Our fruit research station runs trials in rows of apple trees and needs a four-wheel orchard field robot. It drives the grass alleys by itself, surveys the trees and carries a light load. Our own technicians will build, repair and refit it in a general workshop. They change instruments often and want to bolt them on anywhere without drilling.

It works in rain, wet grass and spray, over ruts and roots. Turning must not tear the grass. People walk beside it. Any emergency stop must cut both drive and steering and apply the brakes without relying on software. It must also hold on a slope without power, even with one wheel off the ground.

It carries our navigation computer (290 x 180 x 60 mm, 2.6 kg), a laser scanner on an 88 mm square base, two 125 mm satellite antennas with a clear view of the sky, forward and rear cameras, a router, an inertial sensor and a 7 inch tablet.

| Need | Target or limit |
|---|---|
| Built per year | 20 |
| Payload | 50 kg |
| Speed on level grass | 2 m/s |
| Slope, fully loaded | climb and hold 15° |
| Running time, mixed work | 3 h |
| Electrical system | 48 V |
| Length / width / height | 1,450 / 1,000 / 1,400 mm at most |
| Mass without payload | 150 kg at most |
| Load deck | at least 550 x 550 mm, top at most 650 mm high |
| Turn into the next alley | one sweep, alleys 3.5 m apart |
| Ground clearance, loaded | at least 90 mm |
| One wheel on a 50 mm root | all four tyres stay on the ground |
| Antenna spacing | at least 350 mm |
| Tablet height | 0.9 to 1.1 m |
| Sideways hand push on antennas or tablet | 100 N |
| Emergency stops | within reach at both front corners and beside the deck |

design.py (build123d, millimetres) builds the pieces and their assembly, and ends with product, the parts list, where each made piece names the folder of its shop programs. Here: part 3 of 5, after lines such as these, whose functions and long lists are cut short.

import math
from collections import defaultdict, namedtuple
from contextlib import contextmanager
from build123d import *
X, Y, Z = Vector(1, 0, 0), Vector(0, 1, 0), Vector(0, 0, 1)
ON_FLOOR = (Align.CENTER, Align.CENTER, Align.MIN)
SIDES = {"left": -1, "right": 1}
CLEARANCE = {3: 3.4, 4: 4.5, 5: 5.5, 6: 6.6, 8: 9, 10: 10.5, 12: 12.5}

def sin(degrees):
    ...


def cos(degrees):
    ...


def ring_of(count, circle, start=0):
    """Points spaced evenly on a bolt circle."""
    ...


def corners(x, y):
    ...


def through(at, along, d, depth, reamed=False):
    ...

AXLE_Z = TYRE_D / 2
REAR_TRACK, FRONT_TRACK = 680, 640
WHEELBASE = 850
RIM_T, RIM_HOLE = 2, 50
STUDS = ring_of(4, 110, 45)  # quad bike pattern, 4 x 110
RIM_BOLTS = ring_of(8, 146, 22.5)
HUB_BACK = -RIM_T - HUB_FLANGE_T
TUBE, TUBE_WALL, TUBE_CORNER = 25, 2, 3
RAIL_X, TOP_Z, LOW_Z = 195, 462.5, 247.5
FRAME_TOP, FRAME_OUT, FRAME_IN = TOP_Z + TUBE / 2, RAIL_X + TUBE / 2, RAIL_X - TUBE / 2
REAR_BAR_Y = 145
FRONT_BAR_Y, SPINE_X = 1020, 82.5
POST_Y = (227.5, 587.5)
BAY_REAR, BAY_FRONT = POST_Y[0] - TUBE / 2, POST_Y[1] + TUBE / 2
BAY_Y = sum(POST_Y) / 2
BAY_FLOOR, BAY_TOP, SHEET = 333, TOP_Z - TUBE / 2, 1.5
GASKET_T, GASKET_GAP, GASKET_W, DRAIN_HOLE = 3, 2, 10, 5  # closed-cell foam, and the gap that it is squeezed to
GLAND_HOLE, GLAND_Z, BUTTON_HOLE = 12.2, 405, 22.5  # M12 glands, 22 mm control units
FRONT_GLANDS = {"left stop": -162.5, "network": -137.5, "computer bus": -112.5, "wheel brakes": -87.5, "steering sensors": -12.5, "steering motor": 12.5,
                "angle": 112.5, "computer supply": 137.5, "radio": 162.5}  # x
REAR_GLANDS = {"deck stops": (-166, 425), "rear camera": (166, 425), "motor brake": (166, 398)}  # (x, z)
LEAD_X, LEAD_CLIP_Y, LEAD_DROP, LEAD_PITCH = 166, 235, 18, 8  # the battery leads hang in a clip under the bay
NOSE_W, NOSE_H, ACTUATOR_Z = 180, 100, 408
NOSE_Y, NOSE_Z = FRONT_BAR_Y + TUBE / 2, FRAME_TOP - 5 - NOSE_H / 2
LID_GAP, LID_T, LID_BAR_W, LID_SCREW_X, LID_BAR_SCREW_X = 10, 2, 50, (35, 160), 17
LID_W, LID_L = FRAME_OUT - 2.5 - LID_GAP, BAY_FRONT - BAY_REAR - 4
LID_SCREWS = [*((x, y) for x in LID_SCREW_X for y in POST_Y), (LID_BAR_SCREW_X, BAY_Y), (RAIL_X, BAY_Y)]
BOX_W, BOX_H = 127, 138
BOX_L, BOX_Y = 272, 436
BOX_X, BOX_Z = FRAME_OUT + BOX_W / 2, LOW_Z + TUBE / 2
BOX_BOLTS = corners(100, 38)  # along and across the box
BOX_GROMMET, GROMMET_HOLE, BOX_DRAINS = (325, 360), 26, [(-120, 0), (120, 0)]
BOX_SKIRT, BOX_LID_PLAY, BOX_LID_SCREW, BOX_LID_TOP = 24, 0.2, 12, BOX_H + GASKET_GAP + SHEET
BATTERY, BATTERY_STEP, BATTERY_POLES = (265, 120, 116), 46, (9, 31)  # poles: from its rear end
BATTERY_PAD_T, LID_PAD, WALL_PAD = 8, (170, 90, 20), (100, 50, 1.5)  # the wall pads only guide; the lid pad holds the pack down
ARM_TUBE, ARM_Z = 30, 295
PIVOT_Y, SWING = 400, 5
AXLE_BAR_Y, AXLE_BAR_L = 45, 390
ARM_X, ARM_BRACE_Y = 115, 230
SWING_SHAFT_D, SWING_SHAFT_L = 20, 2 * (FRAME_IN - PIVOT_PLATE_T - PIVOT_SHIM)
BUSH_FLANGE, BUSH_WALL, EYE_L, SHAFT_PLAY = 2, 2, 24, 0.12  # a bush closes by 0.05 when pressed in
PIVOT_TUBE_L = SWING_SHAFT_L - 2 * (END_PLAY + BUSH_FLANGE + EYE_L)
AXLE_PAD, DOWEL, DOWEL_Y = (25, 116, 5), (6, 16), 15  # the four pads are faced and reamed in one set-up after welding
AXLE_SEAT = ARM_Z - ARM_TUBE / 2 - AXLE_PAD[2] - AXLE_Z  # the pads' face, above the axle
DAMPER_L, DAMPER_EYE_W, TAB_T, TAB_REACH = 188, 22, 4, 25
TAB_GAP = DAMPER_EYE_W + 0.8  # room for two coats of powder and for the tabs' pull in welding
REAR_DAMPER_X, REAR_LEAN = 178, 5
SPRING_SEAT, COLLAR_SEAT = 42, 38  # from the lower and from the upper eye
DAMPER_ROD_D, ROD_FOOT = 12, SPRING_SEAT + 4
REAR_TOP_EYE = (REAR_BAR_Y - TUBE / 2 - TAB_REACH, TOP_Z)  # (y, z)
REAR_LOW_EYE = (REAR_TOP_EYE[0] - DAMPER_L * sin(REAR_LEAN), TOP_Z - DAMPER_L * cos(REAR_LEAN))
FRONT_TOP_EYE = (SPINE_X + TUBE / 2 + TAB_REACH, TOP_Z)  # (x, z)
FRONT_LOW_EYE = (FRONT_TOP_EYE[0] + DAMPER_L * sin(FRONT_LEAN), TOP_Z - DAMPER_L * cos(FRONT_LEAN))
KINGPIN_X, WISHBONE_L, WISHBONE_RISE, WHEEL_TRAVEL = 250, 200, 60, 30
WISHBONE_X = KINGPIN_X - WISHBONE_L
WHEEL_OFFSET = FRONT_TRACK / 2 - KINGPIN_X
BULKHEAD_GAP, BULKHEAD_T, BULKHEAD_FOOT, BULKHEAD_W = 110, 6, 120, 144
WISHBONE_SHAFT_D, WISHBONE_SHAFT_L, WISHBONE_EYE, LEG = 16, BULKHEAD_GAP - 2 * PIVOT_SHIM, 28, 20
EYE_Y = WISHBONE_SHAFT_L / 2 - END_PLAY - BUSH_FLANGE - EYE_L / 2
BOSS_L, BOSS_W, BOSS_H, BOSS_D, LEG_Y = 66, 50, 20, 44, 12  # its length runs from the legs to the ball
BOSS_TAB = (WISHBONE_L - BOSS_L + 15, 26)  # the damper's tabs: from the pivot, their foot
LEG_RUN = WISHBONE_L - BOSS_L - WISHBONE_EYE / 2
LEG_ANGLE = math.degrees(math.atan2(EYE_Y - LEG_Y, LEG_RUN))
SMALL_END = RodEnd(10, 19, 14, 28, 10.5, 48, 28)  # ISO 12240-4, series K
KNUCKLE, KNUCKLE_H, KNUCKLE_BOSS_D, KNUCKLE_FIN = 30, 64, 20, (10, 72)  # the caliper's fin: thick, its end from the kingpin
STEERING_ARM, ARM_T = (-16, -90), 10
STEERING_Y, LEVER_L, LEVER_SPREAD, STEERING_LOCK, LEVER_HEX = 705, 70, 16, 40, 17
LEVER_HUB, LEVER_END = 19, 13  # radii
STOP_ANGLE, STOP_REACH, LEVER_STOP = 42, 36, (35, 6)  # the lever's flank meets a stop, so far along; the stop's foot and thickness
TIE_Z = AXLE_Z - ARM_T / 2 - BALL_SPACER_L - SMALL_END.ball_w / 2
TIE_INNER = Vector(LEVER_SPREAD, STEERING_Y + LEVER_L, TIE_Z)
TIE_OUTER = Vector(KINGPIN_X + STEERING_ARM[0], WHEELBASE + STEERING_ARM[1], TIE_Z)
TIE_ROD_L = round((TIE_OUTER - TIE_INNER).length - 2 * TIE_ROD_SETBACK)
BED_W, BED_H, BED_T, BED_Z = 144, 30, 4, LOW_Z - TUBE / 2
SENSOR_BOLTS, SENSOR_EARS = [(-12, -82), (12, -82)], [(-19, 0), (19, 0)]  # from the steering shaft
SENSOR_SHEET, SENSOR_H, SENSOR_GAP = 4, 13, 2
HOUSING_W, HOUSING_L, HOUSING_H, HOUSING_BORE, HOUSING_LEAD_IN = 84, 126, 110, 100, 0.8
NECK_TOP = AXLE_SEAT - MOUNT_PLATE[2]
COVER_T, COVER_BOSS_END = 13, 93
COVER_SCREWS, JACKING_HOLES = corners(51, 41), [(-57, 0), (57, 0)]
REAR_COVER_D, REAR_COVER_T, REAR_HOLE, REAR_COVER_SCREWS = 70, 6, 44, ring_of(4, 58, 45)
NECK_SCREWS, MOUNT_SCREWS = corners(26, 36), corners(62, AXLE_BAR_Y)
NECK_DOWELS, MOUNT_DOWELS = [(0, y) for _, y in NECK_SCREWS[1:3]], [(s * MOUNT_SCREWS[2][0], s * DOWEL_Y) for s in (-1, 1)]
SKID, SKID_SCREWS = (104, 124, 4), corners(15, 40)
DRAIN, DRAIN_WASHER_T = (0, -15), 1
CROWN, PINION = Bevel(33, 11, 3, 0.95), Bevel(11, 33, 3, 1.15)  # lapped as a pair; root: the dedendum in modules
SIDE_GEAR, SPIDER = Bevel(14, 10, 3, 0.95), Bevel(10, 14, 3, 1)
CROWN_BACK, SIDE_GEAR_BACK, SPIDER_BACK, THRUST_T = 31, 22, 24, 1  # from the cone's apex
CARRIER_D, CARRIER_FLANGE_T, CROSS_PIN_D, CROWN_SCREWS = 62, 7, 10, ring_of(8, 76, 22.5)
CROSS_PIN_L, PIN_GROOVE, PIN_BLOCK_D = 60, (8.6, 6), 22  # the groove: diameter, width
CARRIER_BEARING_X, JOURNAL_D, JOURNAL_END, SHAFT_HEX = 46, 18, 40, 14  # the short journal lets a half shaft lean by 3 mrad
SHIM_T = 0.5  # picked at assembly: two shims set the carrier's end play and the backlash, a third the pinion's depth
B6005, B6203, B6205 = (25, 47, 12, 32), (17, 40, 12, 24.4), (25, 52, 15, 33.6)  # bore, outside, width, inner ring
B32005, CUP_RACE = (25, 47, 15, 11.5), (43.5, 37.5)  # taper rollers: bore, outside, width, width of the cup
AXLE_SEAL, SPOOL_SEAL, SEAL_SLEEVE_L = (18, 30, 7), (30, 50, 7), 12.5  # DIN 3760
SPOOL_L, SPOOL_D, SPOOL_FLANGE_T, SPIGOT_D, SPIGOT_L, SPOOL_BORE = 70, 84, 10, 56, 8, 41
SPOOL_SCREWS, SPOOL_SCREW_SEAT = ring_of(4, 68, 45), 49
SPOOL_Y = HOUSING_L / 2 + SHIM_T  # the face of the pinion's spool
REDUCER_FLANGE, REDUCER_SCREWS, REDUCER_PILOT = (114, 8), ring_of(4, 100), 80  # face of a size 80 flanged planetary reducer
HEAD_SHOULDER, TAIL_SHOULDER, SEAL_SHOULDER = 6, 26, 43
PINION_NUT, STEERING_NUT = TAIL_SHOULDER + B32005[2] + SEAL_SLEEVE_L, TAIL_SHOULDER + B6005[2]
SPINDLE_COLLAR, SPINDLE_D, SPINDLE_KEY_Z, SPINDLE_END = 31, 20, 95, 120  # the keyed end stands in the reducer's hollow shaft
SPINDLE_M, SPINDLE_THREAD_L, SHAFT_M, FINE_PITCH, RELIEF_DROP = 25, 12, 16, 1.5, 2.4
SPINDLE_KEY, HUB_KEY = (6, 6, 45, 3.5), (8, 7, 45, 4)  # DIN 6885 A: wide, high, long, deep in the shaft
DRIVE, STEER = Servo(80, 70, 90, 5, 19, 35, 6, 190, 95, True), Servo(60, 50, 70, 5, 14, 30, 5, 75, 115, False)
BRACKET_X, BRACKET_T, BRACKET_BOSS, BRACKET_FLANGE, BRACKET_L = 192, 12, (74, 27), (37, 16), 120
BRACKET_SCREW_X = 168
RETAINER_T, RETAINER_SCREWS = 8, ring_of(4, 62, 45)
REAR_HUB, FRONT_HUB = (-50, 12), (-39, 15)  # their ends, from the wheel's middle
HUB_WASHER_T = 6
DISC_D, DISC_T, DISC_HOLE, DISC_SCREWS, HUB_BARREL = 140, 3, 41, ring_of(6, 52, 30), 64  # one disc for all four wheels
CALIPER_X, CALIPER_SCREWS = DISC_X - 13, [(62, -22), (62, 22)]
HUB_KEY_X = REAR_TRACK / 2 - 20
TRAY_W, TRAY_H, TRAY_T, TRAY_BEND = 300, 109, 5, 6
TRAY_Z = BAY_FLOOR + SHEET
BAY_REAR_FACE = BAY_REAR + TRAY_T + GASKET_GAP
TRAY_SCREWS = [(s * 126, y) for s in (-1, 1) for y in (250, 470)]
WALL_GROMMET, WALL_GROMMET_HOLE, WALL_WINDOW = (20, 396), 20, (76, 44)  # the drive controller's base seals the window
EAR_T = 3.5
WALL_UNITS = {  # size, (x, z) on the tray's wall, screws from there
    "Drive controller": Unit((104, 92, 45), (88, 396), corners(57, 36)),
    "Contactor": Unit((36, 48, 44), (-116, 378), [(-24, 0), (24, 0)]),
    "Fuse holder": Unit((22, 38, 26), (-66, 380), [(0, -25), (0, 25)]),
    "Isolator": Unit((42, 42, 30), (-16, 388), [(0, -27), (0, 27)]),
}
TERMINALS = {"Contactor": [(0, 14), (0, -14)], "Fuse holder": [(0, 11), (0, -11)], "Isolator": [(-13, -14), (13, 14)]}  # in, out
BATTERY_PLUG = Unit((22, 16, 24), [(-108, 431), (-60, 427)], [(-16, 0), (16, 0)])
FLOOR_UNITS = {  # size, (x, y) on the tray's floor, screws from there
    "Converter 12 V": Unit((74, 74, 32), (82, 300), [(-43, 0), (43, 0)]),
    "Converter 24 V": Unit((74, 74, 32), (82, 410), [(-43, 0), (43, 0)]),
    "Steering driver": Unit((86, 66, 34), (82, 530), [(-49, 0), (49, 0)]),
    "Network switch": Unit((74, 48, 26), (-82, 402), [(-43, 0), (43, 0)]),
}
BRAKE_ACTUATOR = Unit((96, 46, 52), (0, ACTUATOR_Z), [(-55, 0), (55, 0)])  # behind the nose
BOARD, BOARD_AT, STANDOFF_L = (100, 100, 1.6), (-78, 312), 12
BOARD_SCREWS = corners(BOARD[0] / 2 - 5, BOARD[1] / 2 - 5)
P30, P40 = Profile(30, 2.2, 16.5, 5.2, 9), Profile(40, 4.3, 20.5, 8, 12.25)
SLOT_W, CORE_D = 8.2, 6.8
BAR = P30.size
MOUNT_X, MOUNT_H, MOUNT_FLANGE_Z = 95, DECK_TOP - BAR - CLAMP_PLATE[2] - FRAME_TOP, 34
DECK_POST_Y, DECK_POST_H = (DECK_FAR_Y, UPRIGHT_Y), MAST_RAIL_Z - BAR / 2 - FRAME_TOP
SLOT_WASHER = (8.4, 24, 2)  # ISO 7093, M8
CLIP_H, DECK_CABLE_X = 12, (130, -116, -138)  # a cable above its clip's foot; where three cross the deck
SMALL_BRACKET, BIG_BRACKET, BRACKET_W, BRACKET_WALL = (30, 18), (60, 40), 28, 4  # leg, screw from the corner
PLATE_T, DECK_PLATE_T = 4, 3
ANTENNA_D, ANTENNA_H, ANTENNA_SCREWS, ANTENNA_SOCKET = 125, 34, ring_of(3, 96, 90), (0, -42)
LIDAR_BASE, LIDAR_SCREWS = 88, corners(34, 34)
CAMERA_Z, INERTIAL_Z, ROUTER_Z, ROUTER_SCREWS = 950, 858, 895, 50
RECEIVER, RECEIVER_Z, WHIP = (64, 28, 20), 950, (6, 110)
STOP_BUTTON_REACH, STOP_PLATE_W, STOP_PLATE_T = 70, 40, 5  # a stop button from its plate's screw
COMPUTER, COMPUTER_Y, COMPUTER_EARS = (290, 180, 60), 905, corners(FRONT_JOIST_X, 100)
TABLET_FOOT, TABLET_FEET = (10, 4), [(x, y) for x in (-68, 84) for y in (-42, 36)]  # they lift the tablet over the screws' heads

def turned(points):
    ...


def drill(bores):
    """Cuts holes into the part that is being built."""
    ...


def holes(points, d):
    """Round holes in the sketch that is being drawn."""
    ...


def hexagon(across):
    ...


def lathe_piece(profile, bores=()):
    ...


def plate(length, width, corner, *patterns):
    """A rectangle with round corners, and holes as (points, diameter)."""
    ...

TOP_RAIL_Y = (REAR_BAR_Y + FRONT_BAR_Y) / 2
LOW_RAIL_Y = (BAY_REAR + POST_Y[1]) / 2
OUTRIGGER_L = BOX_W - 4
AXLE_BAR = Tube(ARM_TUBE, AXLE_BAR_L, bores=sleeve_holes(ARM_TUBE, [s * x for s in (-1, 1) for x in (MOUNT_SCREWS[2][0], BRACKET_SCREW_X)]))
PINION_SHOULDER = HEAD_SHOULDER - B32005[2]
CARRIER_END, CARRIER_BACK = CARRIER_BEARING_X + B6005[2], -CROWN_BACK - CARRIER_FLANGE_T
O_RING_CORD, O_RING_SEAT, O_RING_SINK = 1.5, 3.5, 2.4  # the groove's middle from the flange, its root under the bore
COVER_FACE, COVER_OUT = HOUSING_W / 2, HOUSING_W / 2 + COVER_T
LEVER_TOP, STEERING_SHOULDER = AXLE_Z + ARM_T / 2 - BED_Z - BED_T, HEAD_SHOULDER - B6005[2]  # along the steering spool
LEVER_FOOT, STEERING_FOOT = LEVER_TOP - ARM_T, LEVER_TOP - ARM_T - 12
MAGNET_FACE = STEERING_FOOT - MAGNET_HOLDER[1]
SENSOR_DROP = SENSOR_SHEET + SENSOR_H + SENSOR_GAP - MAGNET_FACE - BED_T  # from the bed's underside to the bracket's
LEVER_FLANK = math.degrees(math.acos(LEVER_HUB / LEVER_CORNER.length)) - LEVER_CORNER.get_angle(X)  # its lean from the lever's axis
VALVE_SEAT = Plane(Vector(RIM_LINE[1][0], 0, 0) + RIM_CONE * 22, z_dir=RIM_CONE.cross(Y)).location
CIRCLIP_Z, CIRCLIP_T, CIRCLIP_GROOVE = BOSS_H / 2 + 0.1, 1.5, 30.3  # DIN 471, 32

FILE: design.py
# ---- Bought: electrics, standing on z = 0 ----
def make_unit(unit, fins=0):
    """A cased unit with its screw ears, and cooling fins on top."""
    length, width, height = unit.size
    with BuildPart() as piece:
        extrude(plate(length, width, 3), amount=height)
        with BuildSketch():
            for x, y in unit.ears:
                across = abs(x) > length / 2
                with Locations((x * 0.85, y) if across else (x, y * 0.85)):
                    SlotCenterToCenter(0.3 * abs(x if across else y), 10, rotation=0 if across else 90)
        extrude(amount=EAR_T)
        if fins:
            with BuildSketch(Plane.XY.offset(height)):
                with GridLocations((length - 6) / fins, 0, fins, 1):
                    Rectangle((length - 6) / fins - 3, width)
            extrude(amount=-8, mode=Mode.SUBTRACT)
        drill(through((*at, 0), Z, CLEARANCE[4], EAR_T) for at in unit.ears)
    return piece.part


def make_studded_unit(name, key=False):
    """A unit on the tray's wall, with two terminal studs under rubber boots."""
    unit, studs = WALL_UNITS[name], TERMINALS[name]
    with BuildPart() as piece:
        add(make_unit(unit))
        with Locations(*((*at, unit.size[2]) for at in studs)):
            Cylinder(6, 14, align=ON_FLOOR)
        if key:
            with Locations((0, 0, unit.size[2])):
                Cylinder(7, 14, align=ON_FLOOR)
                Box(26, 6, 26, align=ON_FLOOR)
    return piece.part


def make_brake_actuator():
    unit = BRAKE_ACTUATOR
    with BuildPart() as piece:
        add(make_unit(unit._replace(size=(*unit.size[:2], unit.size[2] - 20))))
        with Locations((-10, 0, unit.size[2] - 20)):
            Cylinder(20, 70, rotation=(0, 90, 0))
        with Locations((37, 0, unit.size[2] - 20)):
            Cylinder(9, 18, align=ON_FLOOR)
    return piece.part


def make_battery():
    length, width, height = BATTERY
    with BuildPart() as piece:
        extrude(plate(length, width, 5), amount=height)
        with Locations((-length / 2, 0, height)):
            Box(2 * BATTERY_STEP, width, 2 * BATTERY_STEP, mode=Mode.SUBTRACT)
        with Locations(*((x - length / 2, 0, height - BATTERY_STEP) for x in BATTERY_POLES)):
            Cylinder(6, 8, align=ON_FLOOR)
        with Locations((0, -13, height), (0, 13, height)):  # a sunk handle
            Box(100, 14, 44, mode=Mode.SUBTRACT)
        with Locations((0, 0, height - 15)):
            Box(100, 40, 14, mode=Mode.SUBTRACT)
    return piece.part


def make_stop_button():
    return lathe_piece([(0, -14), (22, -14), (22, 0), (29, 0), (29, 9), (20, 9), (20, 16), (40, 16), (40, 23), (26, 29), (0, 30)])


def make_stop_contact():
    with BuildPart() as piece:
        Cylinder(15, 14, align=ON_FLOOR)
        with Locations((0, 0, 14)):
            Box(30, 24, 28, align=ON_FLOOR)
        drill([through((0, 0, 0), Z, 22, 14)])
    return piece.part


def make_grommet(d, wall, cables, cable_d):
    """Closed but for a tight hole round each cable."""
    return lathe_piece([(0, -2), (d + 2, -2, 0.8), (d + 2, 0), (d, 0), (d, wall), (d + 2, wall), (d + 2, wall + 2, 0.8), (0, wall + 2)],
                       [through((*at, -2), Z, cable_d, wall + 4) for at in cables])


def make_gland():
    with BuildPart() as piece:
        revolve(turned([(0, -8), (12, -8), (12, 5.5), (16.8, 5.5), (16.8, 16), (15.9, 17.1), (12, 22), (0, 22)]), Axis.Z)
        extrude(hexagon(15), amount=3.5)
        drill([through((0, 0, -8), Z, 6, 30)])
    return piece.part


def make_cable_clip():
    """Stands on z = 0, and holds two leads that run along x."""
    with BuildPart() as piece:
        extrude(plate(20, 20, 2), amount=3)
        with BuildSketch(Plane.YZ):
            with Locations((0, 15)):
                RectangleRounded(10, 26, 4)
            with Locations((0, LEAD_DROP)):
                SlotCenterToCenter(LEAD_PITCH, 6.2, rotation=90, mode=Mode.SUBTRACT)
        extrude(amount=4, both=True)
    return piece.part


def make_mast_clip():
    """Stands on z = 0, and holds a cable that runs along x."""
    with BuildPart() as piece:
        extrude(plate(20, 20, 2), amount=3)
        with BuildSketch(Plane.YZ):
            with Locations((0, 9.5)):
                RectangleRounded(9, 15, 3)
            holes([(0, CLIP_H)], 5.2)
        extrude(amount=4, both=True)
    return piece.part


def make_computer():
    length, width, height = COMPUTER
    with BuildPart() as piece:
        extrude(plate(length, width, 5), amount=height)
        extrude(plate(2 * COMPUTER_EARS[2][0] + 30, 2 * COMPUTER_EARS[2][1] + 18, 5, (COMPUTER_EARS, CLEARANCE[6])), amount=5)
        with BuildSketch(Plane.XY.offset(height)):
            with GridLocations(0, 14, 1, 12):
                Rectangle(length, 9)
        extrude(amount=-10, mode=Mode.SUBTRACT)
    return piece.part


def make_antenna():
    with BuildPart() as piece:
        with BuildSketch(Plane.XZ):
            with BuildLine():
                Polyline((0, ANTENNA_H), (0, 6), (9, 6), (9, 0), (ANTENNA_D / 2, 0), (ANTENNA_D / 2, 16), (ANTENNA_D / 2 - 6, 23))
                TangentArc((0, ANTENNA_H), (ANTENNA_D / 2 - 6, 23), tangent=X)
            make_face()
        revolve(axis=Axis.Z)
        with Locations((*ANTENNA_SOCKET, -16)):
            Cylinder(6, 16, align=ON_FLOOR)
        drill(through((*at, 0), Z, 4, 9) for at in ANTENNA_SCREWS)
    return piece.part


def make_lidar():
    with BuildPart() as piece:
        extrude(plate(LIDAR_BASE, LIDAR_BASE, 6), amount=10)
        revolve(turned([(0, 5), (80, 5), (80, 20), (76, 21), (76, 46), (80, 47), (80, 58, 4), (0, 58)]), Axis.Z)
        drill([through((0, 0, 0), Z, 62, 5), *(through((*at, 0), Z, 4, 8) for at in LIDAR_SCREWS)])
    return piece.part


def slot_mounted(size, screws):
    """A case whose screws lie in wells and go into a profile's slot."""
    with BuildPart() as piece:
        extrude(plate(*size[:2], 6), amount=size[2])
        fillet(piece.edges().group_by(Axis.Z)[-1], 2)
        drill(bore for x in screws for bore in (through((x, 0, 0), Z, CLEARANCE[6], PLATE_T), through((x, 0, PLATE_T), Z, 12, size[2])))
    return piece.part


def make_router():
    return slot_mounted((140, 36, 24), (-ROUTER_SCREWS, ROUTER_SCREWS))


def make_radio_receiver():
    with BuildPart() as piece:
        add(slot_mounted(RECEIVER, [0]))
        with Locations(Plane((RECEIVER[0] / 2, 0, RECEIVER[2] / 2), z_dir=X)):
            Cylinder(5, 16, align=ON_FLOOR)
            Cylinder(WHIP[0] / 2, WHIP[1], align=ON_FLOOR)
    return piece.part


def make_inertial_sensor():
    return slot_mounted((60, 28, 20), [0])


def make_camera():
    with BuildPart() as piece:
        add(slot_mounted((66, 28, 20), [0]))
        with Locations((-20, 14, 9), (20, 14, 9)):
            Cylinder(6, 8, rotation=(90, 0, 0))
    return piece.part


def make_rear_camera():
    with BuildPart() as piece:
        revolve(turned([(0, -14), (8, -14, 0.6), (8, 0), (62, 0, 6), (62, 46, 4), (40, 46), (36, 41), (0, 43)]), Axis.Z)
        with Locations(Plane((26, 0, 22), z_dir=X)):
            Cone(13, 8, 20, align=ON_FLOOR)
    return piece.part


# ---- Bought: fittings of frame and rack ----
def make_mount_base():
    return lathe_piece([(8, 0), (54, 0, 2), (50, 16), (56, MOUNT_FLANGE_Z), (80, MOUNT_FLANGE_Z, 1), (80, MOUNT_FLANGE_Z + 6, 1), (0, MOUNT_FLANGE_Z + 6), (0, 16), (8, 16)])


def make_mount_bell():
    foot = MOUNT_FLANGE_Z + 6
    with BuildPart() as piece:
        with BuildSketch(Plane.XZ):
            with BuildLine():
                Polyline((15, MOUNT_H - 5), (15, MOUNT_H), (4, MOUNT_H), (4, MOUNT_H - 16), (0, MOUNT_H - 16), (0, foot), (28, foot), (28, foot + 10))
                TangentArc((28, foot + 10), (15, MOUNT_H - 5), tangent=Y)
            make_face()
        revolve(axis=Axis.Z)
    return piece.part


def make_tube_plug(size):
    with BuildPart() as piece:
        extrude(plate(size, size, TUBE_CORNER), amount=3)
        ribs = size - 2 * TUBE_WALL + 0.08  # tight in the tube
        extrude(plate(ribs, ribs, 1.5), amount=-10)
    return piece.part


def make_end_cap():
    with BuildPart() as piece:
        extrude(plate(BAR, BAR, 2), amount=3)
        with Locations((0, 0, -6)):
            Cylinder(CORE_D / 2 + 0.045, 6, align=ON_FLOOR)
    return piece.part


def make_corner_bracket(size):
    """Its legs run along +x and +z."""
    leg, screw = size
    with BuildPart() as piece:
        with BuildSketch(Plane.XZ):
            Polygon((0, 0), (leg, 0), (leg, BRACKET_WALL), (BRACKET_WALL, leg), (0, leg), align=None)
        extrude(amount=BRACKET_W / 2, both=True)
        with Locations((BRACKET_WALL, 0, BRACKET_WALL)):
            Box(leg, BRACKET_W - 6, leg, align=(Align.MIN, Align.CENTER, Align.MIN), mode=Mode.SUBTRACT)
        drill([through((screw, 0, 0), Z, CLEARANCE[6], BRACKET_WALL), through((0, 0, screw), X, CLEARANCE[6], BRACKET_WALL)])
    return piece.part


def make_hammer_nut():
    """z = 0 bears under the slot's lips; x lies across the slot."""
    with BuildPart() as piece:
        with BuildSketch():
            Circle(7)
            Rectangle(14, 7.8, mode=Mode.INTERSECT)
        extrude(amount=-4)
        Cylinder(3.9, 1.8, align=ON_FLOOR)
        drill([through((0, 0, 1.8), -Z, 6, 5.8)])
    return piece.part


def make_rubber_foot():
    d, high = TABLET_FOOT
    return lathe_piece([(0, -high), (0.84 * d, -high), (d, 0), (0, 0)])


def make_star_knob():
    with BuildPart() as piece:
        revolve(turned([(0, -12), (8, -12, 0.6), (8, 0), (14, 0), (14, 8), (32, 10), (32, 19, 2), (0, 19)]), Axis.Z)
        drill(through((*at, 8), Z, 10, 12) for at in ring_of(6, 36))
    return piece.part


# ---- Bought: screws and nuts ----
CAP_HEADS = {4: (7, 3), 5: (8.5, 4), 6: (10, 5), 8: (13, 6)}  # head, key
BUTTON_HEADS = {3: (5.7, 1.65, 2), 4: (7.6, 2.2, 2.5), 5: (9.5, 2.75, 3), 6: (10.5, 3.3, 4), 8: (14, 4.4, 5)}  # head, high, key
SPANNERS = {4: 7, 5: 8, 6: 10, 8: 13, 10: 16, 12: 18, 16: 24}
HEX_HEADS = {6: 4, 10: 6.4, 12: 7.5}
LOCK_NUTS = {4: (3.2, 5), 5: (4.7, 6.2), 6: (5.2, 7), 8: (6.8, 9.2), 10: (8.4, 11.4), 16: (14.8, 19.6)}  # hexagon, over the insert


def shank(m, length):
    return [(0, -length), (m, -length, 0.6), (m, 0)]


def socket_screw(profile, top, key, depth):
    with BuildPart() as piece:
        revolve(turned(profile), Axis.Z)
        with BuildSketch(Plane.XY.offset(top)):
            RegularPolygon(key / 2, 6, major_radius=False)
        extrude(amount=-depth, mode=Mode.SUBTRACT)
    return piece.part


def make_cap_screw(m, length):
    head, key = CAP_HEADS[m]
    return socket_screw([*shank(m, length), (head, 0), (head, m, m / 10), (0, m)], m, key, 0.55 * m)


def make_button_screw(m, length):
    head, high, key = BUTTON_HEADS[m]
    return socket_screw([*shank(m, length), (head, 0), (head, 0.15 * high), (0.9 * head, 0.4 * high), (1.25 * key, high), (0, high)], high, key, 0.6 * high)


def make_washer(bore, outside, thickness):
    return lathe_piece([(bore, 0), (outside, 0), (outside, thickness), (bore, thickness)])


def make_set_screw():
    return socket_screw([*shank(5, 6), (0, 0)], 0, 2.5, 2.3)


def make_sheet_screw(length):
    return lathe_piece([(0, -length), (0.9, -length), (4.2, 3.4 - length), (4.2, 0), (8, 0), (8, 2), (5.3, 3.5), (0, 3.5)])


def hexagon_with(m, high, rest):
    """A hexagon with turned edges on z = 0, and the lathe profile of what else belongs to it."""
    across = SPANNERS[m]
    with BuildPart() as piece:
        with BuildSketch():
            RegularPolygon(across / 2, 6, major_radius=False)
        extrude(amount=high)
        revolve(turned([(0, 0), (across - 0.2, 0), (1.2 * across, 0.08 * across), (1.2 * across, high - 0.08 * across), (across - 0.2, high), (0, high)]), Axis.Z, mode=Mode.INTERSECT)
        if rest:
            revolve(turned(rest), Axis.Z)
    return piece.part


def make_hex_bolt(m, length):
    return hexagon_with(m, HEX_HEADS[m], [*shank(m, length), (0, 0)])


def make_nut(m, high, insert=0):
    across = SPANNERS[m]
    with BuildPart() as piece:
        add(hexagon_with(m, high, [(0, high), (0.94 * across, high), (0.8 * across, insert), (0, insert)] if insert else None))
        drill([through((0, 0, 0), Z, m, insert or high)])
    return piece.part


def make_lock_nut(m):
    return make_nut(m, *LOCK_NUTS[m])


def make_flange_nut():
    with BuildPart() as piece:
        revolve(turned([(0, 0), (21.8, 0), (21.8, 1.5), (15, 3), (15, 8.5), (13, 11.4), (0, 11.4)]), Axis.Z)
        extrude(hexagon(15), amount=8.5)
        drill([through((0, 0, 0), Z, 10, 11.4)])
    return piece.part


def make_slotted_nut():
    with BuildPart() as piece:
        revolve(turned([(SPINDLE_M, 0), (32, 0), (38, 2), (38, 10.5, 0.5), (SPINDLE_M, 10.5)]), Axis.Z)
        with PolarLocations(19, 4):
            Box(4, 5, 10.5, align=ON_FLOOR, mode=Mode.SUBTRACT)
    return piece.part


def make_clinch_nut():
    return lathe_piece([(5, -0.9), (6.4, -0.9), (6.4, 0), (8.7, 0), (8.7, 2), (5, 2)])


def make_standoff():
    return lathe_piece([(3, 0), (4.2, 0), (4.2, STANDOFF_L), (3, STANDOFF_L)])


# ---- Putting it together ----
class Bench:
    """Keeps each copy's place, body and joins, and the step that puts it there."""

    def __init__(self):
        self.places, self.bodies, self.joins, self.order = defaultdict(list), defaultdict(list, frame=[]), [], []
        self.frame, self.body, self.steps = Location(), "frame", self.order

    def way(self, direction):
        return [round(v, 4) for v in (self.frame * Pos(direction)).position - self.frame.position]

    def add(self, piece, place, body=None, **joins):
        self.places[piece].append(self.frame * place)
        copy = f"{piece}-{len(self.places[piece])}"
        self.bodies[body or self.body].append(copy)
        self.joins += [[copy, other, kind] for kind, others in joins.items() for other in ([others] if isinstance(others, str) else others)]
        return copy

    def step(self, copies, way=None, travel=40, **more):
        self.steps.append({"put": list(copies), **({"from": self.way(way), "travel": travel} if way else {}), **more})
        return copies

    def put(self, piece, place, way=None, travel=40, body=None, **joins):
        return self.step([self.add(piece, place, body, **joins)], way, travel)[0]

    def fasten(self, piece, points, way, body=None, travel=None):
        """Screws or nuts that bear on points; way is where their heads look."""
        length = piece.rpartition("x")[2]
        travel = travel or (float(length) + 2 if "screw" in piece or "bolt" in piece else 16)
        return self.step([self.add(piece, at(point, way), body) for point in points], way, travel)

    def copies(self, piece, shape):
        return [place * shape for place in self.places[piece]]

    @contextmanager
    def within(self, place=Location(), body=None):
        before = self.frame, self.body
        self.frame, self.body = self.frame * place, body or self.body
        yield
        self.frame, self.body = before

    @contextmanager
    def aside(self, name, way=None, travel=40, **more):
        """What is put here is built as a group, which then comes from way or along a path."""
        outer, self.steps = self.steps, []
        yield
        self.order.append({"group": name, "steps": self.steps})
        self.steps = outer
        self.step([f"@{name}"], way, travel, **more)


def at(origin, z=Z, x=None):
    return Plane(Vector(origin), x_dir=x, z_dir=z).location


def on(points, z):
    return [(*point, z) for point in points]


bench = Bench()
add_copy, put, step, fasten, within, aside = bench.add, bench.put, bench.step, bench.fasten, bench.within, bench.aside


def weld_tabs(piece, base, along, out, host):
    """The two tabs of a damper's eye."""
    across = along.cross(out)
    for offset in (TAB_GAP / 2, -TAB_GAP / 2 - TAB_T):
        put(piece, at(Vector(base) + across * offset, across, along), out, 20, weld=host)


def weld_sleeves(piece, points, host):
    """TIG welded, and ground flush with the tube."""
    step([add_copy(piece, Pos(point), weld=host) for point in points], Z)


def fit_bearing(size, place, way, travel, inner_body, outer_body, **seats):
    inner = add_copy(f"Inner ring {size}", place, inner_body, **({"press": seats["shaft"]} if "shaft" in seats else {}))
    outer = add_copy(f"Outer ring {size}", place, outer_body, **({"press": seats["bore"]} if "bore" in seats else {}))
    return step([inner, outer], way, travel)


def fit_glands(points, out):
    for point in points:
        fasten("Gland M12", [point], out)
        fasten("Thin nut M12x1.5", [Vector(point) - out * SHEET], -out, travel=50)

def weld_frame():
    """MIG welded in a jig. The seams under the lids are dressed flush and the bay's seams caulked; then it is powder coated."""
    rear = put("Rear bar", Pos(0, REAR_BAR_Y, TOP_Z))
    rails = {s: put("Top rail", at((s * RAIL_X, TOP_RAIL_Y, TOP_Z), Z * s, Y), X * s, weld=rear) for s in (-1, 1)}
    weld_sleeves("Frame sleeve", [(s * MOUNT_X, REAR_BAR_Y, BAY_TOP) for s in (-1, 1)], rear)
    for s in (-1, 1):
        weld_sleeves("Frame sleeve", [(s * RAIL_X, y, BAY_TOP) for y in DECK_POST_Y], rails[s])
    front = put("End bar", at((0, FRONT_BAR_Y, TOP_Z), Z, -X), Y, weld=rails.values())
    bars = [put("Cross bar", Pos(0, y, TOP_Z), Z, weld=rails.values()) for y in POST_Y]
    put("Lid bar", at((0, BAY_Y, TOP_Z), Z, Y), Z, weld=bars)
    spines = {s: put("Spine", at((s * SPINE_X, (POST_Y[1] + FRONT_BAR_Y) / 2, TOP_Z), Z, Y), Z, weld=[bars[1], front]) for s in (-1, 1)}
    posts = {(s, y): put("Frame post", at((s * RAIL_X, y, (TOP_Z + LOW_Z) / 2), Y, Z), -Z, weld=rails[s]) for s in (-1, 1) for y in POST_Y}
    lows = {s: put("Low rail", at((s * RAIL_X, LOW_RAIL_Y, LOW_Z), Z * s, Y), -Z, weld=[posts[s, y] for y in POST_Y]) for s in (-1, 1)}
    low_bar = put("End bar", at((0, POST_Y[1], LOW_Z), Z, -X), -Z, weld=lows.values())
    outriggers = {}
    for s in (-1, 1):
        for y in (BOX_Y + BOX_BOLTS[0][0], BOX_Y - BOX_BOLTS[0][0]):
            outriggers[s, y] = put("Outrigger", at((s * (FRAME_OUT + OUTRIGGER_L / 2), y, LOW_Z), Z, X * s), X * s, weld=lows[s])
            weld_sleeves("Frame sleeve", [(s * BOX_X + e * BOX_BOLTS[2][1], y, BOX_Z - TUBE) for e in (-1, 1)], outriggers[s, y])
        put("Pivot plate", at((s * FRAME_IN, PIVOT_Y, ARM_Z), X * -s, Y * -s), X * -s, weld=lows[s])
        weld_tabs("Top tab", (s * REAR_DAMPER_X, REAR_BAR_Y - TUBE / 2, TOP_Z), Z, -Y, rear)
        weld_tabs("Top tab", (s * (SPINE_X + TUBE / 2), WHEELBASE, TOP_Z), Z, X * s, spines[s])
    bed = put("Steering bed", Pos(0, STEERING_Y, BED_Z), Y, weld=low_bar)
    for s in (-1, 1):
        flank = Rot(0, 0, -s * (STOP_ANGLE + LEVER_FLANK)) * at((s * LEVER_HUB, STOP_REACH, 0), Y * s, X * s)
        put("Steering stop", Pos(0, STEERING_Y, BED_Z) * flank * Pos(0, 0, -LEVER_STOP[1] / 2), -Z, weld=bed)
    bulkheads = [put("Bulkhead", at((0, WHEELBASE + e * BULKHEAD_GAP / 2, 0), Y * e, X * -e), -Z, weld=[*spines.values(), *[bed] * (e < 0)]) for e in (-1, 1)]
    put("Sump guard", Pos(0, WHEELBASE, BULKHEAD_FOOT - BED_T), -Z, weld=bulkheads)
    bay = put("Bay", Pos(0, 0, BAY_FLOOR), -Y, 480, weld=posts.values())
    put("Bay front", at((0, BAY_FRONT, (BAY_TOP + BAY_FLOOR) / 2), Y, -X), Y, weld=[posts[s, POST_Y[1]] for s in (-1, 1)])
    frame = put("Bay rear", at((0, BAY_REAR_FACE + SHEET, TRAY_Z), -Y, X), -Y, weld=bay)
    put("Nose", at((0, NOSE_Y, NOSE_Z), Y, -X), Y, weld=front)
    step([add_copy("Clinch nut M5", at((*point, BAY_FLOOR), -Z), press=bay) for point in TRAY_SCREWS], -Z, 10)
    for s in (-1, 1):
        put("Tube plug 25", at((s * RAIL_X, BAY_REAR, LOW_Z), -Y, X), -Y, 15, press=lows[s])
    for (s, y), outrigger in outriggers.items():
        put("Tube plug 25", at((s * (FRAME_OUT + OUTRIGGER_L), y, LOW_Z), X * s, Y), X * s, 15, press=outrigger)
    fit_glands([(x, BAY_FRONT + SHEET, GLAND_Z) for x in FRONT_GLANDS.values()], Y)
    fit_glands([(x, BAY_REAR_FACE, z) for x, z in REAR_GLANDS.values()], -Y)
    put("Tray gasket", at((0, BAY_REAR_FACE, TRAY_Z), -Y, X), -Y, glue=frame)


def fit_taper_bearing(place, way, travel, spool):
    return step([add_copy("Bearing cone 32005", place, "pinion"), add_copy("Bearing cup 32005", place, press=spool)], way, travel)[0]


def lock_spindle(spindle, nut, body):
    put("Slotted nut M25x1.5", Pos(0, 0, nut), Z, 90, body)
    put("Key 6x6x45", Pos(SPINDLE_D / 2 - SPINDLE_KEY[3], 0, SPINDLE_KEY_Z), X, 15, body, press=spindle)  # keyseats are P9; drawn size on size


def build_pinion_spool():
    """In the spool's frame: the pinion on two preloaded taper roller bearings, back to back."""
    spool, tail = put("Spool", Location()), TAIL_SHOULDER + B32005[2]
    put("Spool shim", Pos(0, 0, -SHIM_T), -Z, 15)
    put("O-ring 53.5", Pos(0, 0, -O_RING_SEAT), -Z, 10)
    cones = [fit_taper_bearing(Pos(0, 0, PINION_SHOULDER), -Z, 20, spool)]
    put("Spindle spacer", Pos(0, 0, HEAD_SHOULDER), Z, 70, "pinion")
    cones += [fit_taper_bearing(Pos(0, 0, tail) * Rot(180, 0, 0), Z, 50, spool)]
    pinion = put("Pinion", Pos(0, 0, -SPOOL_Y) * Rot(180, 0, 0), -Z, 135, "pinion", press=cones)
    put("Seal sleeve", Pos(0, 0, tail), Z, 85, "pinion", glue=pinion)  # retaining compound keeps the oil from creeping through its bore
    put("Spool seal", Pos(0, 0, SEAL_SHOULDER), Z, 85, press=spool)
    lock_spindle(pinion, PINION_NUT, "pinion")


def build_steering_spool():
    """In the spool's frame: the steering shaft on two sealed ball bearings."""
    spool = put("Spool", Location())
    rings = [fit_bearing(6005, Pos(0, 0, STEERING_SHOULDER), -Z, 20, "steering", None, bore=spool)[0]]
    put("Spindle spacer", Pos(0, 0, HEAD_SHOULDER), Z, 70, "steering")
    rings += [fit_bearing(6005, Pos(0, 0, TAIL_SHOULDER), Z, 50, "steering", None, bore=spool)[0]]
    shaft = put("Steering shaft", Location(), -Z, 135, "steering", press=rings)
    lock_spindle(shaft, STEERING_NUT, "steering")
    holder = put("Magnet holder", Pos(0, 0, MAGNET_FACE), -Z, 15, "steering", glue=shaft)
    put("Magnet", Pos(0, 0, MAGNET_FACE), -Z, 10, "steering", glue=holder)  # magnetised across its diameter


def fit_gear_motor(name, servo, body, plugs_turn):
    """In the spool's frame."""
    rotor, turn = f"{name.lower()} rotor", Rot(0, 0, plugs_turn)
    with within(Pos(0, 0, SPOOL_L)):
        step([add_copy(f"{name} reducer", Location()), add_copy(f"{name} reducer output", Location(), body), add_copy(f"{name} reducer input", turn, rotor)], Z, 60)
        fasten("Cap screw M6x16", on(REDUCER_SCREWS, REDUCER_FLANGE[1]), Z, travel=servo.reducer + 20)
        with within(Pos(0, 0, servo.reducer) * turn):
            step([add_copy(f"{name} motor", Location()), add_copy(f"{name} rotor", Location(), rotor)], Z)
            fasten("Cap screw M5x20", on(ring_of(4, servo.circle, 45), 8), Z, travel=servo.length + 20)


CROWN_PHASE = Rot(0, 0, 180 / CROWN.teeth)  # a tooth of the crown wheel stands in a gap of the pinion
CARRIER_AT = at((0, 0, 0), X, Z) * CROWN_PHASE
HALF_SHAFT_AT = {-1: CARRIER_AT * Rot(180, 0, 0), 1: CARRIER_AT}


def build_carrier():
    carrier = put("Carrier", Location())
    with aside("differential gears", Y, 70):
        put("Pin block", at((0, 0, 0), X, Y))
        for side, s in SIDES.items():
            with within(Rot(180 * (s > 0), 0, 0), f"{side} rear wheel"):
                put("Side gear", Location(), -Z)
                put("Side thrust washer", Pos(0, 0, -SIDE_GEAR_BACK - THRUST_T), -Z, 10)
        for name, e in (("upper spider", 1), ("lower spider", -1)):
            with within(at((0, 0, 0), X * -e, Z) * Rot(0, 0, 180 / SPIDER.teeth), name):
                put("Spider gear", Location(), -Z)
                put("Spider thrust washer", Pos(0, 0, -SPIDER_BACK - THRUST_T), -Z, 10)
    put("Cross pin", at((0, 0, 0), X), X, 70, press=carrier)
    fasten("Set screw M5x6", [(0, PIN_GROOVE[0] / 2 + 6, 0)], Y)
    put("Crown wheel", Location(), Z, 100)
    fasten("Cap screw M5x16", on(CROWN_SCREWS, CARRIER_BACK), -Z)
    for s in (-1, 1):
        fit_bearing(6005, at((0, 0, s * CARRIER_BEARING_X), Z * s), Z * s, 20, "carrier", "swing arm", shaft=carrier)


def press_studs(hub):
    step([add_copy("Wheel stud", Pos(*point, HUB_BACK), press=hub) for point in STUDS], -Z, 32)


def fit_disc(hub):
    put("Brake disc", Pos(0, 0, hub[0] - DISC_T), -Z)
    fasten("Button screw M5x12", on(DISC_SCREWS, hub[0] - DISC_T), -Z)


def press_dowels(points, z, host):
    step([add_copy("Dowel 6x16", Pos(*point, z), press=host) for point in points], Z, 20)


def build_axle():
    housing = put("Housing", Location())
    with aside("carrier", -X, 110), within(CARRIER_AT, "carrier"):
        build_carrier()
    for side, s in SIDES.items():
        with within(at((0, 0, 0), X * s, Y * s)):
            with aside(f"{side} cover", Z, 30):
                cover = put("Side cover", Location())
                put("Shim", Pos(0, 0, CARRIER_END), -Z, 30)
                put("O-ring 97.5", Pos(0, 0, COVER_FACE - O_RING_SEAT), -Z, 10)
                put("Axle seal", Pos(0, 0, COVER_BOSS_END - AXLE_SEAL[2]), Z, 15, press=cover)
            fasten("Cap screw M6x25", on(COVER_SCREWS, COVER_OUT), Z)
    with within(at((0, SPOOL_Y, 0), Y, -Z)):
        with aside("drive", Z, 40):
            build_pinion_spool()
        fasten("Cap screw M6x60", on(SPOOL_SCREWS, SPOOL_SCREW_SEAT), Z, travel=SPOOL_L + 20)
        fit_gear_motor("Drive", DRIVE, "pinion", -90)
    with within(at((0, -HOUSING_L / 2, 0), -Y, X)):
        with aside("rear cover", Z, 20):
            put("Rear cover", Location())
            put("O-ring 41.5", Pos(0, 0, -O_RING_SEAT), -Z, 10)
        fasten("Cap screw M5x16", on(REAR_COVER_SCREWS, REAR_COVER_T), Z)
    put("Sealing washer", at((*DRAIN, -HOUSING_H / 2), -Z), -Z, 10)
    fasten("Hex bolt M6x8", [(*DRAIN, -HOUSING_H / 2 - DRAIN_WASHER_T)], -Z)  # drain plug
    put("Skid plate", Pos(0, 0, -HOUSING_H / 2 - SKID[2]), -Z)
    fasten("Button screw M5x12", on(SKID_SCREWS, -HOUSING_H / 2 - SKID[2]), -Z)
    put("Breather", Pos(0, 0, NECK_TOP), Z, 15)  # 0.25 l of gear oil go in through its hole, up to the axle's centre
    press_dowels(NECK_DOWELS, NECK_TOP - DOWEL[1] / 2, housing)
    mount = put("Mount plate", Pos(0, 0, NECK_TOP), Z)
    fasten("Button screw M8x25", on(NECK_SCREWS, AXLE_SEAT), Z)
    press_dowels(MOUNT_DOWELS, NECK_TOP, mount)
    for side, s in SIDES.items():
        wheel, brake_at = f"{side} rear wheel", at((s * BRACKET_X, 0, 0), X * s, Y)
        with aside(f"{side} half shaft", X * s, 100):
            bracket = put("Axle bracket", at((s * BRACKET_X, 0, 0), X * s, Y * s))
            press_dowels([(s * BRACKET_SCREW_X, e * DOWEL_Y) for e in (-1, 1)], NECK_TOP, bracket)
            with within(brake_at):
                ring = fit_bearing(6205, Pos(0, 0, -B6205[2]), Z, 20, wheel, None, bore=bracket)[0]
                put("Bearing retainer", Location(), Z)
                fasten("Button screw M5x16", on(RETAINER_SCREWS, RETAINER_T), Z)
            shaft = put("Half shaft", HALF_SHAFT_AT[s], X * -s, 230, wheel, press=ring)
        with within(HALF_SHAFT_AT[s], wheel):
            put("Hub sleeve", Pos(0, 0, BRACKET_X), Z, 200)
            put("Key 8x7x45", Pos(B6205[0] / 2 - HUB_KEY[3], 0, HUB_KEY_X), X, 20, press=shaft)
            with within(Pos(0, 0, REAR_TRACK / 2)):
                with aside(f"{side} rear hub", Z, 110):
                    press_studs(put("Rear hub", Location()))
                    fit_disc(REAR_HUB)
                put("Hub washer", Pos(0, 0, REAR_HUB[1]), Z)
                put("Lock nut M16x1.5", Pos(0, 0, REAR_HUB[1] + HUB_WASHER_T), Z)
        with within(brake_at):
            put("Caliper", Pos(0, 0, CALIPER_X - BRACKET_X), X, 50)
            put("Caliper block", Pos(CALIPER_SCREWS[0][0], 0, RETAINER_T), Y * s, 70)
            fasten("Cap screw M8x90", on(CALIPER_SCREWS, 0), -Z)


def build_damper(name, end, low, top, axis, path):
    """A coil-over with its lower eye bolted between the tabs of the body that is being built."""
    with aside(name, path=path), within(at(low, (Vector(top) - Vector(low)).normalized(), axis)):
        step([add_copy(f"{end} damper rod", Location(), f"{name} rod"), add_copy("Bump stop", Pos(0, 0, ROD_FOOT), f"{name} rod"), add_copy("Damper body", Pos(0, 0, DAMPER_L), name)])
        put(f"{end} spring", Pos(0, 0, SPRING_SEAT), Z, 170, "frame")
        put("Spring collar", Pos(0, 0, DAMPER_L - COLLAR_SEAT), Z, 60, name)
    bolt_eye(low, axis)


def bolt_eye(eye, axis):
    reach = axis * (TAB_GAP / 2 + TAB_T)
    fasten("Hex bolt M10x45", [Vector(eye) + reach], axis)
    fasten("Lock nut M10", [Vector(eye) - reach], -axis)


def build_rear_end():
    with aside("rear end", -Y, 520), within(body="swing arm"):
        pivot = put("Pivot tube", Pos(0, PIVOT_Y, ARM_Z))
        eyes = {s: put("Swing eye", at((s * PIVOT_TUBE_L / 2, PIVOT_Y, ARM_Z), X * s, Y), X * s, weld=pivot) for s in (-1, 1)}
        arms = [put("Swing tube", at((s * ARM_X, (PIVOT_Y + AXLE_BAR_Y) / 2, ARM_Z), Z, Y), -Y, weld=pivot) for s in (-1, 1)]
        put("Swing brace", Pos(0, ARM_BRACE_Y, ARM_Z), Z, weld=arms)
        front = put("Axle bar", Pos(0, AXLE_BAR_Y, ARM_Z), -Y, weld=arms)
        ties = [put("Axle tie", at((s * ARM_X, 0, ARM_Z), Z, Y), -Y, weld=front) for s in (-1, 1)]
        rear = put("Axle bar", Pos(0, -AXLE_BAR_Y, ARM_Z), -Y, weld=ties)
        for y, bar in ((AXLE_BAR_Y, front), (-AXLE_BAR_Y, rear)):
            weld_sleeves("Axle sleeve", [(bore.at.X, y, ARM_Z - ARM_TUBE / 2) for bore in AXLE_BAR.bores], bar)
        step([add_copy("Axle pad", at((bore.at.X, 0, ARM_Z - ARM_TUBE / 2), -Z, X), weld=[front, rear]) for bore in AXLE_BAR.bores], -Z)
        for s in (-1, 1):
            weld_tabs("Swing tab", (s * REAR_DAMPER_X, AXLE_BAR_Y + ARM_TUBE / 2, ARM_Z), -Z, Y, front)
        for s in (-1, 1):
            put("Swing bush", at((s * (PIVOT_TUBE_L / 2 + EYE_L), PIVOT_Y, ARM_Z), X * s), X * s, 25, press=eyes[s])
            step([add_copy("Tube plug 30", at((s * AXLE_BAR_L / 2, y, ARM_Z), X * s, Y), press=bar) for y, bar in ((AXLE_BAR_Y, front), (-AXLE_BAR_Y, rear))], X * s, 15)
        put("Swing shaft", at((-SWING_SHAFT_L / 2, PIVOT_Y, ARM_Z), X), X, 360, "frame")
        with aside("axle", -Z, 100), within(Pos(0, 0, AXLE_Z)):
            build_axle()
        fasten("Button screw M8x45", on(MOUNT_SCREWS, ARM_Z + ARM_TUBE / 2), Z)
        fasten("Button screw M8x50", on(corners(BRACKET_SCREW_X, AXLE_BAR_Y), ARM_Z + ARM_TUBE / 2), Z)
        for side, s in SIDES.items():
            build_damper(f"{side} rear damper", "Rear", (s * REAR_DAMPER_X, *REAR_LOW_EYE), (s * REAR_DAMPER_X, *REAR_TOP_EYE), X * s, [[0, 50, 0]])
    for s in (-1, 1):
        put("Swing shim", at((s * SWING_SHAFT_L / 2, PIVOT_Y, ARM_Z), X * s), -Y)
        fasten("Hex bolt M12x30", [(s * FRAME_IN, PIVOT_Y, ARM_Z)], X * s)
        bolt_eye((s * REAR_DAMPER_X, *REAR_TOP_EYE), X * s)


def build_wishbone(side, level, up):
    """From its pivot, with x outward. Its ball joint's stud is screwed into the knuckle."""
    with aside(f"{side} {level} wishbone", Z * up, 30), within(body=f"{side} {level} wishbone"):
        boss = put("Wishbone boss", Pos(WISHBONE_L, 0, -BOSS_H / 2))
        eyes = {}
        for e in (-1, 1):
            leg = put("Wishbone leg", at((WISHBONE_EYE / 2 + LEG_RUN / 2, e * (EYE_Y + LEG_Y) / 2, 0), Z * -e, Vector(cos(LEG_ANGLE), -e * sin(LEG_ANGLE))), -X, weld=boss)
            eyes[e] = put("Wishbone eye", at((0, e * (EYE_Y - EYE_L / 2), 0), Y * e, X), -X, weld=leg)
        if up > 0:
            weld_tabs("Wishbone tab", (BOSS_TAB[0], 0, BOSS_H / 2), X, Z, boss)
        for e in (-1, 1):
            put("Wishbone bush", at((0, e * (EYE_Y + EYE_L / 2), 0), Y * e), Y * e, 25, press=eyes[e])
        put("Wishbone shaft", at((0, -WISHBONE_SHAFT_L / 2, 0), Y), Y, 120, "frame")
        with within(at((WISHBONE_L, 0, 0), Z * up, -X)):
            housing = step([add_copy("Ball joint", Location(), press=boss), add_copy("Ball stud", Location(), f"{side} knuckle")], -Z, 30)[0]
            put("Circlip", Pos(0, 0, CIRCLIP_Z), Z, 10, snap=housing)


def fit_rod_end(name, end, centre, shank, setback, ball_body):
    with aside(name, -shank, end.thread):
        step([add_copy(f"Rod end M{end.m}", at(centre, Z, shank)), add_copy(f"Rod end ball M{end.m}", Pos(centre), ball_body)])
        put(f"Thin nut M{end.m}", at(centre + shank * setback, -shank, Z.cross(shank)), shank, 30)


def build_knuckle(side, s):
    kingpin, wheel = Vector(s * KINGPIN_X, WHEELBASE, AXLE_Z), f"{side} front wheel"
    with within(body=f"{side} knuckle"):
        knuckle = put("Knuckle", at(kingpin, Z * s, X * s))
        with within(at(kingpin, X * s, Z)):
            stub = put("Stub axle", Location(), Z, 50, press=knuckle)
            fasten("Thin nut M16x1.5", [(0, 0, -KNUCKLE / 2)], -Z)
            with within(Pos(0, 0, WHEEL_OFFSET)):
                with aside(f"{side} front hub", Z, 90), within(body=wheel):
                    hub = put("Front hub", Location())
                    press_studs(hub)
                    fit_bearing(6203, Pos(0, 0, FRONT_HUB[0]), -Z, 20, f"{side} knuckle", wheel, shaft=stub, bore=hub)
                    put("Bearing spacer", Pos(0, 0, FRONT_HUB[0] + B6203[2]), Z, 50, f"{side} knuckle")
                    fit_bearing(6203, Pos(0, 0, FRONT_HUB[1] - B6203[2]), Z, 20, f"{side} knuckle", wheel, shaft=stub, bore=hub)
                    fit_disc(FRONT_HUB)
                put("Lock nut M16x1.5", Pos(0, 0, FRONT_HUB[1]), Z)
        with within(at(kingpin + X * s * KNUCKLE / 2, X * s, Y)):
            put("Caliper", Location(), X, 50)
            fasten("Button screw M8x20", on(CALIPER_SCREWS, -KNUCKLE_FIN[0]), -Z)


def build_front_corner(side, s):
    pivots = {up: at((s * WISHBONE_X, WHEELBASE, AXLE_Z + up * WISHBONE_RISE), Z, X * s) for up in (1, -1)}
    with aside(f"{side} front corner", X * s, 180):
        build_knuckle(side, s)
        for level, (up, pivot) in zip(("upper", "lower"), pivots.items()):
            with within(pivot):
                build_wishbone(side, level, up)
    for pivot in pivots.values():
        with within(pivot):
            for e in (-1, 1):
                put("Wishbone shim", at((0, e * WISHBONE_SHAFT_L / 2, 0), Y * e), X)
                fasten("Hex bolt M10x25", [(0, e * (BULKHEAD_GAP / 2 + BULKHEAD_T), 0)], Y * e)
    low, top = ((s * x, WHEELBASE, z) for x, z in (FRONT_LOW_EYE, FRONT_TOP_EYE))
    with within(body=f"{side} upper wishbone"):
        build_damper(f"{side} front damper", "Front", low, top, Y * s, [[s * 35, 0, 0], [0, 110, 0]])
    bolt_eye(top, Y * s)


def build_steering():
    with within(Pos(0, STEERING_Y, BED_Z + BED_T)):
        with aside("steering spool", Z, 320):
            build_steering_spool()
        fasten("Cap screw M6x65", on(SPOOL_SCREWS, SPOOL_SCREW_SEAT), Z, travel=SPOOL_L + 20)
        fasten("Lock nut M6", on(SPOOL_SCREWS, -BED_T), -Z)
        fit_gear_motor("Steering", STEER, "steering", -90)
        put("Steering lever", Pos(0, 0, LEVER_FOOT), -Z, 40, "steering")
        fasten("Thin nut M16x1.5", [(0, 0, LEVER_FOOT)], -Z, "steering")
    for side, s in SIDES.items():
        inner, outer = (Vector(s * p.X, p.Y, p.Z) for p in (TIE_INNER, TIE_OUTER))
        along, setback = (outer - inner).normalized(), ((outer - inner).length - TIE_ROD_L) / 2
        with aside(f"{side} tie rod", -Z - Y * 0.4, 80), within(body=f"{side} tie rod"):
            put("Tie rod", at(inner + along * setback, along, Z.cross(along)))
            fit_rod_end(f"{side} inner rod end", SMALL_END, inner, along, setback, "steering")
            fit_rod_end(f"{side} outer rod end", SMALL_END, outer, -along, setback, f"{side} knuckle")
        for ball, body in ((inner, "steering"), (outer, f"{side} knuckle")):
            with within(Pos(ball), body):
                put("Ball spacer", Pos(0, 0, SMALL_END.ball_w / 2), -Y, 30)
                fasten("Hex bolt M10x45", [(0, 0, -SMALL_END.ball_w / 2)], -Z)
                step([add_copy("Lock nut M10", Pos(0, 0, AXLE_Z + ARM_T / 2 - TIE_Z))], path=[[0, 0, 15.2], [s * 20, -60, 0] if body != "steering" else [s * 70, 0, 0]])
    with within(Pos(0, STEERING_Y, BED_Z - SENSOR_DROP)):
        with aside("steering sensor", -Z, 70):
            put("Sensor bracket", Location())
            put("Angle sensor", Pos(0, 0, SENSOR_SHEET), Z)
            fasten("Button screw M4x10", on(SENSOR_EARS, 0), -Z)
        fasten("Button screw M5x16", on(SENSOR_BOLTS, SENSOR_DROP - SENSOR_SHEET), -Z)
        fasten("Lock nut M5", on(SENSOR_BOLTS, SENSOR_DROP + BED_T), Z, travel=50)


def fit_wheel(name, s):
    """In the wheel's frame. The tread points the same way on both sides."""
    with aside(name, Z, 140):
        tyre = put("Tyre", Rot(180 * (s > 0), 0, 0))
        outer = put("Rim half", Location(), Z, 100, press=tyre)
        put("Rim half", Rot(180, 0, 0), -Z, 100, press=tyre)
        put("Valve", VALVE_SEAT, Plane(VALVE_SEAT).z_dir, 10, snap=outer)  # the stem is part of the inner tube, which its air holds in place
        fasten("Hex bolt M6x12", on(RIM_BOLTS, -RIM_T), -Z)
        fasten("Lock nut M6", on(RIM_BOLTS, RIM_T), Z)
    step([add_copy("Wheel nut M10x1.25", Pos(*point, RIM_T)) for point in STUDS], Z, 25)


def screw_down(piece, place, unit):
    with within(place):
        put(piece, Location(), Z, 70)
        fasten("Button screw M4x8", on(unit.ears, EAR_T), Z)


def build_stop_button(name, way):
    """In its plate's frame."""
    with aside(name, way, 70):
        put("Stop plate", Location())
        put("Stop button", Pos(STOP_BUTTON_REACH, 0, STOP_PLATE_T), Z, 20)
        put("Stop contact", at((STOP_BUTTON_REACH, 0, 0), -Z, X), -Z, 15)


def build_electrics():
    """The tray is pushed home against its gasket and screwed down. Cables from the glands end in plugs, so that it draws out without them."""
    with aside("electrical tray", -Y, 520):
        tray = put("Electrical tray", Pos(0, 0, TRAY_Z))
        put("Wall grommet", at((WALL_GROMMET[0], BAY_REAR, WALL_GROMMET[1]), Y, X), -Y, 10, snap=tray)
        with within(Pos(*BOARD_AT, TRAY_Z)):
            step([add_copy("Standoff", Pos(*point, 0), press=tray) for point in BOARD_SCREWS], -Z, 15)
            put("Controller board", Pos(0, 0, STANDOFF_L), Z)
            fasten("Button screw M3x6", on(BOARD_SCREWS, STANDOFF_L + BOARD[2]), Z)
        for name, unit in FLOOR_UNITS.items():
            screw_down(name, Pos(*unit.at, TRAY_Z + TRAY_T), unit)
        for name, unit in WALL_UNITS.items():
            screw_down(name, at((unit.at[0], BAY_REAR, unit.at[1]), -Y, X), unit)
        for x, z in BATTERY_PLUG.at:
            screw_down("Battery plug", at((x, BAY_REAR, z), -Y, X), BATTERY_PLUG)
    fasten("Button screw M5x10", on(TRAY_SCREWS, TRAY_Z + TRAY_T), Z)
    with within(at((0, NOSE_Y, ACTUATOR_Z), -Y, X)):
        put("Brake actuator", Location(), -Y, 70)
        fasten("Button screw M4x12", on(BRAKE_ACTUATOR.ears, EAR_T), Z)
        fasten("Lock nut M4", on(BRAKE_ACTUATOR.ears, -LID_T), -Z)
    for side, s in SIDES.items():
        with within(at((s * BOX_X, BOX_Y, BOX_Z), Z, Y)):
            with aside(f"{side} battery box", Y * -s, 140):
                box = put("Battery box", Location())  # its sides are TIG welded along the ends and the foot, and the seams dressed round
                inner, outer = (put(piece, at((0, e * (BOX_W / 2 - SHEET * (e < 0)), BOX_H / 2), -Y, X), Y * e, weld=box) for piece, e in (("Box inner side", s), ("Box outer side", -s)))
            fasten("Button screw M8x40", on(BOX_BOLTS, SHEET), Z)
            fasten("Lock nut M8", on(BOX_BOLTS, -TUBE), -Z)
            put("Battery pad", Pos(0, 0, SHEET), Z, 150, glue=box)
            for wall, out, half in ((inner, Y * s, BOX_W / 2), (outer, Y * -s, BOX_W / 2), (box, X, BOX_L / 2), (box, -X, BOX_L / 2)):
                put("Wall pad", at(out * (half - SHEET) + Z * 45, -out, Z.cross(out)), Z, 130, glue=wall)
            put("Battery", Pos(0, 0, SHEET + BATTERY_PAD_T), Z, 150)
            put("Grommet", at((BOX_GROMMET[0] - BOX_Y, s * BOX_W / 2, BOX_GROMMET[1] - BOX_Z), Y * -s, X), Y * s, 8, snap=inner)
            with aside(f"{side} box lid", Z, 40), within(at((0, 0, BOX_LID_TOP), -Z, X)):
                lid = put("Box lid", Location())
                for foam in ("Box gasket", "Lid pad"):
                    put(foam, Pos(0, 0, SHEET), Z, glue=lid)
            for e in (-1, 1):
                fasten("Sheet screw 4.2x9.5", [(e * (BOX_L / 2 + BOX_LID_PLAY + SHEET), 0, BOX_LID_TOP - BOX_LID_SCREW)], X * e)
        with aside(f"{side} bay lid", Z, 40), within(at((s * (LID_GAP + LID_W / 2), BAY_Y, FRAME_TOP + GASKET_GAP), Z, X * s)):
            put("Lid gasket", Pos(0, 0, -GASKET_T), -Z, glue=put("Bay lid", Location()))
        fasten("Sheet screw 4.2x13", [(s * x, y, FRAME_TOP + GASKET_GAP + LID_T) for x, y in LID_SCREWS], Z)


def slot_nut(point, out, along, profile=P30):
    """A hammer nut drops through the slot and turns a quarter."""
    nut = add_copy("Hammer nut M6", at(Vector(point) - out * profile.lip, out, along.cross(out)))
    step([nut], out, 12, turn={"at": list((bench.frame * Pos(point)).position), "axis": bench.way(out), "angle": 90})


def fit_on_slots(piece, place, points, out, along):
    for point in points:
        slot_nut(point, out, along)
    put(piece, place, out)
    fasten("Cap screw M6x12", [Vector(point) + out * PLATE_T for point in points], out)


def fit_bracket(piece, size, corner, first, second, second_profile=P30):
    corner = Vector(corner)
    slot_nut(corner + first * size[1], second, first)
    slot_nut(corner + second * size[1], first, second, second_profile)
    put(piece, at(corner, second, first), second, 20)
    for along, out in ((first, second), (second, first)):
        fasten("Cap screw M6x12", [corner + along * size[1] + out * BRACKET_WALL], out, travel=size[0] + 12)


def bolt_across(screw, points, out):
    """Through a profile: a large washer carries the head over the slot's thin lips."""
    step([add_copy("Slot washer", at(point, out)) for point in points], out, 10)
    fasten(screw, [Vector(point) + out * SLOT_WASHER[2] for point in points], out)


def cap(point, out, rail):
    put("End cap", at(point, out, Z if out.Z == 0 else X), out, 10, press=rail)
